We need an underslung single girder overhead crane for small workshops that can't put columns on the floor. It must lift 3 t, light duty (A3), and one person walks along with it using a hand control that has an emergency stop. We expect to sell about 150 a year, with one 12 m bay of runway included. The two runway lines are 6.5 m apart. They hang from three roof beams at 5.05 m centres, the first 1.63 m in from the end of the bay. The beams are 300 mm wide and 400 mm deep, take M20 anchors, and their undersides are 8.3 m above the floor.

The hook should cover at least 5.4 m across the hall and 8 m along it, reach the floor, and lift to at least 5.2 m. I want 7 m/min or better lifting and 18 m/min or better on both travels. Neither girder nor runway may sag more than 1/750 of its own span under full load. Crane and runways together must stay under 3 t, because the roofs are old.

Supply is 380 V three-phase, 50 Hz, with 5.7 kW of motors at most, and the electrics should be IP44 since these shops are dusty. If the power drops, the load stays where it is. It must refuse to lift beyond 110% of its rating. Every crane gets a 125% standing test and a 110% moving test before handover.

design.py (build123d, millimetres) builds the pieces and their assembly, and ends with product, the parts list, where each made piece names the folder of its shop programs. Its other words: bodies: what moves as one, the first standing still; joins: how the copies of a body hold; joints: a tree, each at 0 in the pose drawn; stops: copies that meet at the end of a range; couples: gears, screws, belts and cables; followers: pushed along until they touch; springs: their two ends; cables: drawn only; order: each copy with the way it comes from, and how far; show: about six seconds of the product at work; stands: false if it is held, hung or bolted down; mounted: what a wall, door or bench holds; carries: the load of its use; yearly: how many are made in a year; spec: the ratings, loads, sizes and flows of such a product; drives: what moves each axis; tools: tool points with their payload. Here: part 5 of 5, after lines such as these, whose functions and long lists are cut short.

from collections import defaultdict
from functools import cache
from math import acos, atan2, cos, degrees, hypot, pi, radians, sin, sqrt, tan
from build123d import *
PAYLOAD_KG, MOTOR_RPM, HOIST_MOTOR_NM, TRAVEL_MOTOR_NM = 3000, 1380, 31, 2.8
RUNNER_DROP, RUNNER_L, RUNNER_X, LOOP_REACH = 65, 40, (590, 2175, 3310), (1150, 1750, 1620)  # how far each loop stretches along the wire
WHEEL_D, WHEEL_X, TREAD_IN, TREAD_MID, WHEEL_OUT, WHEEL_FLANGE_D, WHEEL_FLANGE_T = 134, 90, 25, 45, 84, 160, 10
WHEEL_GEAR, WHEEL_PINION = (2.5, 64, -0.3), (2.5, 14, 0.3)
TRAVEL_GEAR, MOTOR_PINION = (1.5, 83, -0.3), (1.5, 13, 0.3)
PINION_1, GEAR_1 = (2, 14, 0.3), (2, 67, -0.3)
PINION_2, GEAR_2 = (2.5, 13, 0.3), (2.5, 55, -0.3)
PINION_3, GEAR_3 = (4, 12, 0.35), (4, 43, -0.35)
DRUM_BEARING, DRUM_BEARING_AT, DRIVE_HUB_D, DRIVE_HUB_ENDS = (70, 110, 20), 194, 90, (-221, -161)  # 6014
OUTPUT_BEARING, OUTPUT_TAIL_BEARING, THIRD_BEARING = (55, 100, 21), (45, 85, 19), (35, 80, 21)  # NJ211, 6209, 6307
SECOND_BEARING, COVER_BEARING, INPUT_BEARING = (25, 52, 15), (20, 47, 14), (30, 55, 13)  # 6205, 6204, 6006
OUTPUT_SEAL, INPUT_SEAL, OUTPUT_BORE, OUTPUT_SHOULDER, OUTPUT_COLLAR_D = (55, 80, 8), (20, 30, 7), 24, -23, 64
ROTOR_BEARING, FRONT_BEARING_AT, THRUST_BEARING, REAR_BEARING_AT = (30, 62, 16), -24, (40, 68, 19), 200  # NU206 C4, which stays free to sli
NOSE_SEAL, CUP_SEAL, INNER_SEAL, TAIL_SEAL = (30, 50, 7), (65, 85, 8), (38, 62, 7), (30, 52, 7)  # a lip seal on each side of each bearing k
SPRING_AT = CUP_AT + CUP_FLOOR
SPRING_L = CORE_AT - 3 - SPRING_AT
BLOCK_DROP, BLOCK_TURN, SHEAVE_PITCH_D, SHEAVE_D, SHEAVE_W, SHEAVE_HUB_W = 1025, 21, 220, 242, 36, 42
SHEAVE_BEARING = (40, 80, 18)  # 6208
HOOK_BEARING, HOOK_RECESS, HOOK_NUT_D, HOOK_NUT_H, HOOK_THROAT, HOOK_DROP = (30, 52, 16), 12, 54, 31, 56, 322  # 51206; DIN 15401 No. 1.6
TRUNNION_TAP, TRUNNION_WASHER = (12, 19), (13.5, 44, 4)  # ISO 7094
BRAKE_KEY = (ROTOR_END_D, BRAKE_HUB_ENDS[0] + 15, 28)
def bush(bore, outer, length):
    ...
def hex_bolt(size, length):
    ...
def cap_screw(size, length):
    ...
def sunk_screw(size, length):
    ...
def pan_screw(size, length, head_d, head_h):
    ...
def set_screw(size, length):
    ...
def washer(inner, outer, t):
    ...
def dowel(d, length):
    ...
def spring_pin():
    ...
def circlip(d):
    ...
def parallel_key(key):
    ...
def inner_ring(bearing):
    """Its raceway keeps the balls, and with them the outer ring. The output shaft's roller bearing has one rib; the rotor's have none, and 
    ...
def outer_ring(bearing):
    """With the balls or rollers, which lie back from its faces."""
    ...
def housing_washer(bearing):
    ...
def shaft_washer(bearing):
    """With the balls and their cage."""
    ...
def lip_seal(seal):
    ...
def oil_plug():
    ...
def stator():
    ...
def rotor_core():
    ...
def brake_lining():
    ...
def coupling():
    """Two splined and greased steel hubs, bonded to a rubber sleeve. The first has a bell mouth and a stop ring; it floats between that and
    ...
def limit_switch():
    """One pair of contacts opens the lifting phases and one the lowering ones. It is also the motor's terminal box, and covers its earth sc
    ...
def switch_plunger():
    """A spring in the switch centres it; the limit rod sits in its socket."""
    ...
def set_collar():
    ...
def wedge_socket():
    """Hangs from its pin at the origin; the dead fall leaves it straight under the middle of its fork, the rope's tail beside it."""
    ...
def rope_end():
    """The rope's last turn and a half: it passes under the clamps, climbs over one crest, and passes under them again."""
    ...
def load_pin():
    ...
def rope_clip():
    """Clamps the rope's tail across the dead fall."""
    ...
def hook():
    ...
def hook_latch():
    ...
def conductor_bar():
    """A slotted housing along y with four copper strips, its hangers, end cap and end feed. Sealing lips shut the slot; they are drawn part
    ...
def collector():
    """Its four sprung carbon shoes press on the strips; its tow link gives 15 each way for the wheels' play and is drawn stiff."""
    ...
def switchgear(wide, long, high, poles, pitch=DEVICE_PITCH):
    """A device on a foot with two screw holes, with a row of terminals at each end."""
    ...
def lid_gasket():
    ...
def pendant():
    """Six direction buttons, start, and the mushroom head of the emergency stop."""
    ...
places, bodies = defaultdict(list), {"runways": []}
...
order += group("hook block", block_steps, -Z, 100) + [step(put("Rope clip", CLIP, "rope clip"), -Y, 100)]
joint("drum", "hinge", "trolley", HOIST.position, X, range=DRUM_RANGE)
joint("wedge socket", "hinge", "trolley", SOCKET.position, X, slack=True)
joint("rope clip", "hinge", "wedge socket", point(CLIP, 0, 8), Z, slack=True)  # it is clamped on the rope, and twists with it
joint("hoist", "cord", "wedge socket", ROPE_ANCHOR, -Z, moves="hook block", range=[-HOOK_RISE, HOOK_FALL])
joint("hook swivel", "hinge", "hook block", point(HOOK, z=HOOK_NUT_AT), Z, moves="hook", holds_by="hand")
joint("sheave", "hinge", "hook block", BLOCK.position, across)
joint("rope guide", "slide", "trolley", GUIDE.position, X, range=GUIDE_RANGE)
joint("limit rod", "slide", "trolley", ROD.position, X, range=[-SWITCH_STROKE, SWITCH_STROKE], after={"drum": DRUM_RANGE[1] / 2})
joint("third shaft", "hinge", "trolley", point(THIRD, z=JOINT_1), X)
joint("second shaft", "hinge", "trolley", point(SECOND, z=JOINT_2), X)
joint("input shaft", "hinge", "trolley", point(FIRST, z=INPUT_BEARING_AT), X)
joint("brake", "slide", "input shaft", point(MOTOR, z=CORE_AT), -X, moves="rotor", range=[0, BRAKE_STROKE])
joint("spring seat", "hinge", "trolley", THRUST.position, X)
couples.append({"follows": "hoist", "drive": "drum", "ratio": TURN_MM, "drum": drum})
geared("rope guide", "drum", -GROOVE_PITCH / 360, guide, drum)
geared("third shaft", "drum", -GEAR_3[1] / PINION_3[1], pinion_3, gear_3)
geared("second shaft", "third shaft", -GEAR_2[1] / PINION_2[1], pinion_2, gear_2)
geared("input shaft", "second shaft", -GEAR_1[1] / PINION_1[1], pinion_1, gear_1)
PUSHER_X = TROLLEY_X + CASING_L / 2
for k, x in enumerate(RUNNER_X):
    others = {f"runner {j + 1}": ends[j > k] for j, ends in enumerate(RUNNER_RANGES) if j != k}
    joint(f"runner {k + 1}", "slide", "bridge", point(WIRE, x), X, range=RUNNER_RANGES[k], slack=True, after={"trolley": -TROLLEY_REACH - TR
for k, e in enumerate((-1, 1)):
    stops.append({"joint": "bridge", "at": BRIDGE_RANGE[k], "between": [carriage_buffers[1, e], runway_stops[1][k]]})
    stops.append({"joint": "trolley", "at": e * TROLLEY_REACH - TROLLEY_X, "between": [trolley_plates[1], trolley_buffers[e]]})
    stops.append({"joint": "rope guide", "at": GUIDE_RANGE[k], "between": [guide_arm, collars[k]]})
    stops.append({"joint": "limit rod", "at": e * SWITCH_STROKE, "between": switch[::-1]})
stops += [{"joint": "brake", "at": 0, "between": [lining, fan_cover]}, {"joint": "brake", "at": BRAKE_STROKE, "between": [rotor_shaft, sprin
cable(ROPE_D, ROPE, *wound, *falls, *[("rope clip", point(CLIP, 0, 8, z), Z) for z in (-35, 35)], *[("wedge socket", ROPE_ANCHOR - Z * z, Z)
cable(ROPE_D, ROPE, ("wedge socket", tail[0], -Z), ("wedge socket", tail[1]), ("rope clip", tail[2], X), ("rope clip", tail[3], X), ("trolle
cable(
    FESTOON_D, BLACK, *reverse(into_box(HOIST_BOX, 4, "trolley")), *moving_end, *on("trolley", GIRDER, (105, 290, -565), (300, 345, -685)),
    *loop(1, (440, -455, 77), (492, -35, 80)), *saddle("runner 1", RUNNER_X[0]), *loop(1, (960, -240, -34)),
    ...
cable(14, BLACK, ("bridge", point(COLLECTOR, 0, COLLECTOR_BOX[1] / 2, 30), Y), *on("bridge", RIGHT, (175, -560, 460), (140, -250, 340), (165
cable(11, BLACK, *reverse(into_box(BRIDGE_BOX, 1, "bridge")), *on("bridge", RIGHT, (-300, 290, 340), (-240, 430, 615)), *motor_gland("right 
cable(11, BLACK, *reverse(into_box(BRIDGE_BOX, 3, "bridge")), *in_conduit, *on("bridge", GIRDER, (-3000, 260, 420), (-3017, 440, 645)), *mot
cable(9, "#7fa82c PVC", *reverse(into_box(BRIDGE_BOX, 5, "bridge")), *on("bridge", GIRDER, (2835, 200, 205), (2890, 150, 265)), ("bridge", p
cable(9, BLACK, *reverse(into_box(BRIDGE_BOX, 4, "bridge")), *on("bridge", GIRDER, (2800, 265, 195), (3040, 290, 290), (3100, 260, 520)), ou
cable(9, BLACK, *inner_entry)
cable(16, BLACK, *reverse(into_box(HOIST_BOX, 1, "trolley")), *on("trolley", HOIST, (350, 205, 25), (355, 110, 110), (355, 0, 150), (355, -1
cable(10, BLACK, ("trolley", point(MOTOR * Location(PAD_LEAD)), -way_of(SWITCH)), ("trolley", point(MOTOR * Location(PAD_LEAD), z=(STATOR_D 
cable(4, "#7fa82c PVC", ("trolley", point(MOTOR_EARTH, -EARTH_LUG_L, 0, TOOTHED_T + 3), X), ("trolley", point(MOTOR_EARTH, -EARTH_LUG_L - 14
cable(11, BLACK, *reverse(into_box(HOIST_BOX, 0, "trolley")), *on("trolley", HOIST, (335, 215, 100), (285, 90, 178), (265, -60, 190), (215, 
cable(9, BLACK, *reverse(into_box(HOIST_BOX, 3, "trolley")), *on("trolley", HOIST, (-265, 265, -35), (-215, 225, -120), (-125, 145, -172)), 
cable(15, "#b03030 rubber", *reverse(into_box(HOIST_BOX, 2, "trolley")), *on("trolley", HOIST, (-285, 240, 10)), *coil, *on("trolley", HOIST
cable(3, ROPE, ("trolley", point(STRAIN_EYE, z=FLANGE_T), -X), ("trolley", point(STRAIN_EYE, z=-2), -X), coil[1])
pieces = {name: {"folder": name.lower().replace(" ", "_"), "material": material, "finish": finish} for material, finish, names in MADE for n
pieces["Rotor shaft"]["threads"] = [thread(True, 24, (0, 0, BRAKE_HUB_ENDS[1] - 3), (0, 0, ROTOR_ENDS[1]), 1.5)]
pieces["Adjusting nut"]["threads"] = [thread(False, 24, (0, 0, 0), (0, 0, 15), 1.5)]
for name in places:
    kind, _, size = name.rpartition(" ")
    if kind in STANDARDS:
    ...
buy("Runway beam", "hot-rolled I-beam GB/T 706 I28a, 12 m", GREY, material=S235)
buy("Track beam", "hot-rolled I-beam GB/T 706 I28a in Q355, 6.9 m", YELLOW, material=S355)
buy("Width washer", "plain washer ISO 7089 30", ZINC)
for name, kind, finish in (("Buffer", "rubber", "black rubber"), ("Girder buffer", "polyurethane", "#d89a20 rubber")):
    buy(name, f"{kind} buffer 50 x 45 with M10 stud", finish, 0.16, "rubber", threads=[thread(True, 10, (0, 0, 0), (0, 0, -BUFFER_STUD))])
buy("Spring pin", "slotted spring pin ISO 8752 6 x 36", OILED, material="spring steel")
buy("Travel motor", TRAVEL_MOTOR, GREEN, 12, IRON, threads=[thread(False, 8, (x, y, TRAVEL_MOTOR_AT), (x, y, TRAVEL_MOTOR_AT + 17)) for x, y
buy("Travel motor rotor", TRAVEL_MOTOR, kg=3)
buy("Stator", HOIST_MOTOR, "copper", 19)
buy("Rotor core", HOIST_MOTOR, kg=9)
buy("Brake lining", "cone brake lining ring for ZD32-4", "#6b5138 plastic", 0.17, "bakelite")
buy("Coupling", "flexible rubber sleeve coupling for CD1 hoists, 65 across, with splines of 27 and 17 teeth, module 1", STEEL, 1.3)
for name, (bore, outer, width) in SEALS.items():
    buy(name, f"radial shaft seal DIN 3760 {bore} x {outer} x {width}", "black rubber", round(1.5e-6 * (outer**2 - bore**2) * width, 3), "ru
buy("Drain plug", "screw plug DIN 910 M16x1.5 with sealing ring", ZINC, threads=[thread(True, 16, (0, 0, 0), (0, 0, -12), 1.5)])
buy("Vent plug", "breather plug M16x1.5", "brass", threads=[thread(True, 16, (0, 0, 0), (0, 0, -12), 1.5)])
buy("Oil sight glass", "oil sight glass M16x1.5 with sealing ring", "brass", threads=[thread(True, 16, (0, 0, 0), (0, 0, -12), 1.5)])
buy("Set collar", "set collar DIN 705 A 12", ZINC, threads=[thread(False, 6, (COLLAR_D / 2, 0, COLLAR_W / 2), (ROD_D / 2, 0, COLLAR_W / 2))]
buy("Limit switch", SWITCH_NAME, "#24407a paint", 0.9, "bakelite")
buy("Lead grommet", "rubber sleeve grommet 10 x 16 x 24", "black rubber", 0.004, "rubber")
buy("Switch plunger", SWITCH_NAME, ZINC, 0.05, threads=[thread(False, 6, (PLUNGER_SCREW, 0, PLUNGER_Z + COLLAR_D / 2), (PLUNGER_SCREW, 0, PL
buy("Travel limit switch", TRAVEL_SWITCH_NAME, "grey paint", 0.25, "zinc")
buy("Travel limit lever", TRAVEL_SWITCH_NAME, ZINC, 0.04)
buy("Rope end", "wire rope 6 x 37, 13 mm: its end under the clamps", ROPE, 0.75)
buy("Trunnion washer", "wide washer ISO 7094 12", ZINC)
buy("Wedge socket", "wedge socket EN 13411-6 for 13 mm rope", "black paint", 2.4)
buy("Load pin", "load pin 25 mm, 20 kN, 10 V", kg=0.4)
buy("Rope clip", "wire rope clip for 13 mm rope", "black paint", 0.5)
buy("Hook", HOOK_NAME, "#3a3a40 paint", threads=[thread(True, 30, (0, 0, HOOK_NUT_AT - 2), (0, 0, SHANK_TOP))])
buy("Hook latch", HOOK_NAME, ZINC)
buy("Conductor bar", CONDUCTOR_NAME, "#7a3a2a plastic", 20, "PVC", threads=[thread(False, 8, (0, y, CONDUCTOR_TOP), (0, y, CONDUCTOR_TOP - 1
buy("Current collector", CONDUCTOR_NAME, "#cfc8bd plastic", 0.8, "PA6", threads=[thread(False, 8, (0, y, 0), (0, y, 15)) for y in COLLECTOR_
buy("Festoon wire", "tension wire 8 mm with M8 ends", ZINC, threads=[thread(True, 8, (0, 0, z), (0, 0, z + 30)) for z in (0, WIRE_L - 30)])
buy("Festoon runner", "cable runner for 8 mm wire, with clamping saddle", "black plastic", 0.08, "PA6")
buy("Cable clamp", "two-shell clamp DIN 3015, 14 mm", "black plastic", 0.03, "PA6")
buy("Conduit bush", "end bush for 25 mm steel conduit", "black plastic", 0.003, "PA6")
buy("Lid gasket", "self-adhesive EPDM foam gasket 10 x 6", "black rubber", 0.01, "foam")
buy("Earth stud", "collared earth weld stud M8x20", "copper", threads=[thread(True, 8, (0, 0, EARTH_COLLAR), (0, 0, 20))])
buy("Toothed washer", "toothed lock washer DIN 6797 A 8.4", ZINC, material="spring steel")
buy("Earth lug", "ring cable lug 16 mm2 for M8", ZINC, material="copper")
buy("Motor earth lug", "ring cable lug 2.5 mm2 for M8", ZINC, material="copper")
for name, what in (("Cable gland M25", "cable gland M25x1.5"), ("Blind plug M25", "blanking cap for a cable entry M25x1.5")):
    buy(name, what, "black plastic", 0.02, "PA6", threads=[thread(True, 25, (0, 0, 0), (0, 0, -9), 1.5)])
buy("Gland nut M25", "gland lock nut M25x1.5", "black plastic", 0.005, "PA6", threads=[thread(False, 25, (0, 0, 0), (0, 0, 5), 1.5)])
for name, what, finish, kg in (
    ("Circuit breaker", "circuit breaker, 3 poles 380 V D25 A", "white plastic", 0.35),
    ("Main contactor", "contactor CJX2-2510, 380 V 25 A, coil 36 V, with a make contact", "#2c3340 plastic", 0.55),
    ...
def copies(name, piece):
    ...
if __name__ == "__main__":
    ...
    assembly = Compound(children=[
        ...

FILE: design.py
        *copies("Lid gasket", lid_gasket()),  # Lid gasket
        *copies("Tapping screw 4.2x9.5", pan_screw(4.2, 9.5, 8, 3.5)),  # Tapping screw 4.2x9.5
        *copies("Conductor bar", conductor_bar()),  # Conductor bar
        *copies("Current collector", collector()),  # Current collector
        *copies("Circlip 60", circlip(60)),  # Circlip 60
        *copies("Inner ring NJ211", inner_ring(OUTPUT_BEARING)),  # Inner ring NJ211
        *copies("Outer ring NJ211", outer_ring(OUTPUT_BEARING)),  # Outer ring NJ211
        *copies("Inner ring 6209", inner_ring(OUTPUT_TAIL_BEARING)),  # Inner ring 6209
        *copies("Outer ring 6209", outer_ring(OUTPUT_TAIL_BEARING)),  # Outer ring 6209
        *copies("Shaft seal 20", lip_seal(INPUT_SEAL)),  # Shaft seal 20
        *copies("Inner ring 6307", inner_ring(THIRD_BEARING)),  # Inner ring 6307
        *copies("Outer ring 6307", outer_ring(THIRD_BEARING)),  # Outer ring 6307
        *copies("Inner ring 6006", inner_ring(INPUT_BEARING)),  # Inner ring 6006
        *copies("Outer ring 6006", outer_ring(INPUT_BEARING)),  # Outer ring 6006
        *copies("Spring pin", spring_pin()),  # Spring pin
        *copies("Shaft seal 55", lip_seal(OUTPUT_SEAL)),  # Shaft seal 55
        *copies("Dowel 8x60", dowel(8, 60)),  # Dowel 8x60
        *copies("Circlip 34", circlip(34)),  # Circlip 34
        *copies("Inner ring 6204", inner_ring(COVER_BEARING)),  # Inner ring 6204
        *copies("Outer ring 6204", outer_ring(COVER_BEARING)),  # Outer ring 6204
        *copies("Cap screw M10x160", cap_screw(10, 160)),  # Cap screw M10x160
        *copies("Drain plug", oil_plug()),  # Drain plug
        *copies("Vent plug", oil_plug()),  # Vent plug
        *copies("Oil sight glass", oil_plug()),  # Oil sight glass
        *copies("Dowel 10x30", dowel(10, 30)),  # Dowel 10x30
        *copies("Hex bolt M10x35", hex_bolt(10, 35)),  # Hex bolt M10x35
        *copies("Inner ring 6014", inner_ring(DRUM_BEARING)),  # Inner ring 6014
        *copies("Outer ring 6014", outer_ring(DRUM_BEARING)),  # Outer ring 6014
        *copies("Rope end", rope_end()),  # Rope end
        *copies("Countersunk screw M10x30", sunk_screw(10, 30)),  # Countersunk screw M10x30
        *copies("Stator", stator()),  # Stator
        *copies("Rotor core", rotor_core()),  # Rotor core
        *copies("Brake lining", brake_lining()),  # Brake lining
        *copies("Shaft washer 51208", shaft_washer(THRUST_BEARING)),  # Shaft washer 51208
        *copies("Housing washer 51208", housing_washer(THRUST_BEARING)),  # Housing washer 51208
        *copies("Coupling", coupling()),  # Coupling
        *copies("Shaft seal 65", lip_seal(CUP_SEAL)),  # Shaft seal 65
        *copies("Shaft seal 38", lip_seal(INNER_SEAL)),  # Shaft seal 38
        *copies("Nose seal", lip_seal(NOSE_SEAL)),  # Nose seal
        *copies("Tail seal", lip_seal(TAIL_SEAL)),  # Tail seal
        *copies("Inner ring NU206", inner_ring(ROTOR_BEARING)),  # Inner ring NU206
        *copies("Outer ring NU206", outer_ring(ROTOR_BEARING)),  # Outer ring NU206
        *copies("Cap screw M8x40", cap_screw(8, 40)),  # Cap screw M8x40
        *copies("Key 8x7x28", parallel_key(BRAKE_KEY)),  # Key 8x7x28
        *copies("Cap screw M6x25", cap_screw(6, 25)),  # Cap screw M6x25
        *copies("Cap screw M8x30", cap_screw(8, 30)),  # Cap screw M8x30
        *copies("Cap screw M8x100", cap_screw(8, 100)),  # Cap screw M8x100
        *copies("Pan screw M5x10", pan_screw(5, 10, 9.5, 3.7)),  # Pan screw M5x10
        *copies("Set collar", set_collar()),  # Set collar
        *copies("Limit switch", limit_switch()),  # Limit switch
        *copies("Switch plunger", switch_plunger()),  # Switch plunger
        *copies("Cap screw M6x12", cap_screw(6, 12)),  # Cap screw M6x12
        *copies("Lead grommet", bush(10, 16, 24)),  # Lead grommet
        *copies("Cap screw M6x16", cap_screw(6, 16)),  # Cap screw M6x16
        *copies("Set screw M6x6", set_screw(6, 6)),  # Set screw M6x6
        *copies("Wedge socket", wedge_socket()),  # Wedge socket
        *copies("Load pin", load_pin()),  # Load pin
        *copies("Set screw M8x20", set_screw(8, 20)),  # Set screw M8x20
        *copies("Overload limiter", switchgear(*DEVICES["Overload limiter"])),  # Overload limiter
        *copies("Control fuse", switchgear(*DEVICES["Control fuse"])),  # Control fuse
        *copies("Pendant", pendant()),  # Pendant
        *copies("Hook", hook()),  # Hook
        *copies("Shaft washer 51206", shaft_washer(HOOK_BEARING)),  # Shaft washer 51206
        *copies("Housing washer 51206", housing_washer(HOOK_BEARING)),  # Housing washer 51206
        *copies("Hook latch", hook_latch()),  # Hook latch
        *copies("Dowel 6x50", dowel(6, 50)),  # Dowel 6x50
        *copies("Trunnion washer", washer(*TRUNNION_WASHER)),  # Trunnion washer
        *copies("Hex bolt M12x20", hex_bolt(12, 20)),  # Hex bolt M12x20
        *copies("Inner ring 6208", inner_ring(SHEAVE_BEARING)),  # Inner ring 6208
        *copies("Outer ring 6208", outer_ring(SHEAVE_BEARING)),  # Outer ring 6208
        *copies("Rope clip", rope_clip()),  # Rope clip
    ])

TRAVEL_RATIO = WHEEL_GEAR[1] / WHEEL_PINION[1] * TRAVEL_GEAR[1] / MOTOR_PINION[1]
HOIST_RATIO = GEAR_1[1] / PINION_1[1] * GEAR_2[1] / PINION_2[1] * GEAR_3[1] / PINION_3[1]
TRAVEL_NEWTONS, TRAVEL_SPEED = round(0.92 * TRAVEL_MOTOR_NM * TRAVEL_RATIO / (WHEEL_D / 2000)), round(MOTOR_RPM / TRAVEL_RATIO * pi * WHEEL_D / 60)
DRUM_NM = round(0.94 * HOIST_MOTOR_NM * HOIST_RATIO)
HOOK_SEAT = point(HOOK, z=-HOOK_DROP - HOOK_THROAT / 2)


def lowered(mm):
    """The drum's and the sheave's angles when the hook has come down so far."""
    return {"drum": mm / TURN_MM, "sheave": -360 * mm / (pi * SHEAVE_PITCH_D)}


def run_through(*stations):
    """The trolley's and the runners' places after each move: a runner is pushed by what lies before it, or drawn when its loop is taut."""
    runner_x = list(RUNNER_X)
    for trolley in stations:
        ahead = PUSHER_X + trolley - RUNNER_L / 2
        for k, reach in enumerate(LOOP_REACH):
            ahead = runner_x[k] = min(max(runner_x[k], ahead + RUNNER_L + 1), ahead + reach)
        yield {"trolley": trolley, **{f"runner {k + 1}": x - RUNNER_X[k] for k, x in enumerate(runner_x)}}


TO_RIGHT, TO_LEFT, TO_MIDDLE = run_through(1000, -2400, 0)

product = {
    "name": "LX underhung single girder crane, 3 t",
    "yearly": 150,
    "pieces": pieces,
    "bodies": bodies,
    "joins": joins,
    "joints": joints,
    "stops": stops,
    "couples": couples,
    "followers": followers,
    "springs": [{"copy": spring, "from": ["spring seat", listed(point(MOTOR, z=SPRING_AT))], "to": ["rotor", listed(point(MOTOR, z=SPRING_AT + SPRING_L))]}],
    "cables": cables,
    "drives": [
        {"joint": "bridge", "by": motors["right rear bogie near"][1], "rated": 2 * TRAVEL_NEWTONS, "peak": 4 * TRAVEL_NEWTONS, "speed": TRAVEL_SPEED, "brake": True},
        {"joint": "trolley", "by": motors["trolley near"][1], "rated": TRAVEL_NEWTONS, "peak": 2 * TRAVEL_NEWTONS, "speed": TRAVEL_SPEED, "brake": True},
        {"joint": "drum", "by": [stator_copy, core], "rated": DRUM_NM, "peak": round(2.5 * DRUM_NM), "speed": round(6 * MOTOR_RPM / HOIST_RATIO), "brake": True},
    ],
    "tools": [{"on": hook_copy, "at": listed(HOOK_SEAT), "payload_kg": PAYLOAD_KG}],
    "carries": [{"on": [hook_copy], "newtons": round(9.81 * PAYLOAD_KG)}],
    "order": order,
    "show": [
        {"move": lowered(1500), "seconds": 1.5},
        {"move": {**lowered(0), "hook swivel": 90}, "seconds": 1},
        {"move": {**TO_RIGHT, "bridge": 2500}, "seconds": 1.5},
        {"move": {**TO_LEFT, "bridge": 5200, **lowered(1500)}, "seconds": 2},
        {"move": {**TO_MIDDLE, "bridge": 0, **lowered(0), "hook swivel": 0}, "seconds": 2},
    ],
    "stands": False,
    "mounted": hangers,
    "spec": {"grams": 2500000, "volts": 380, "watts": 5700, "ip": 44},
}
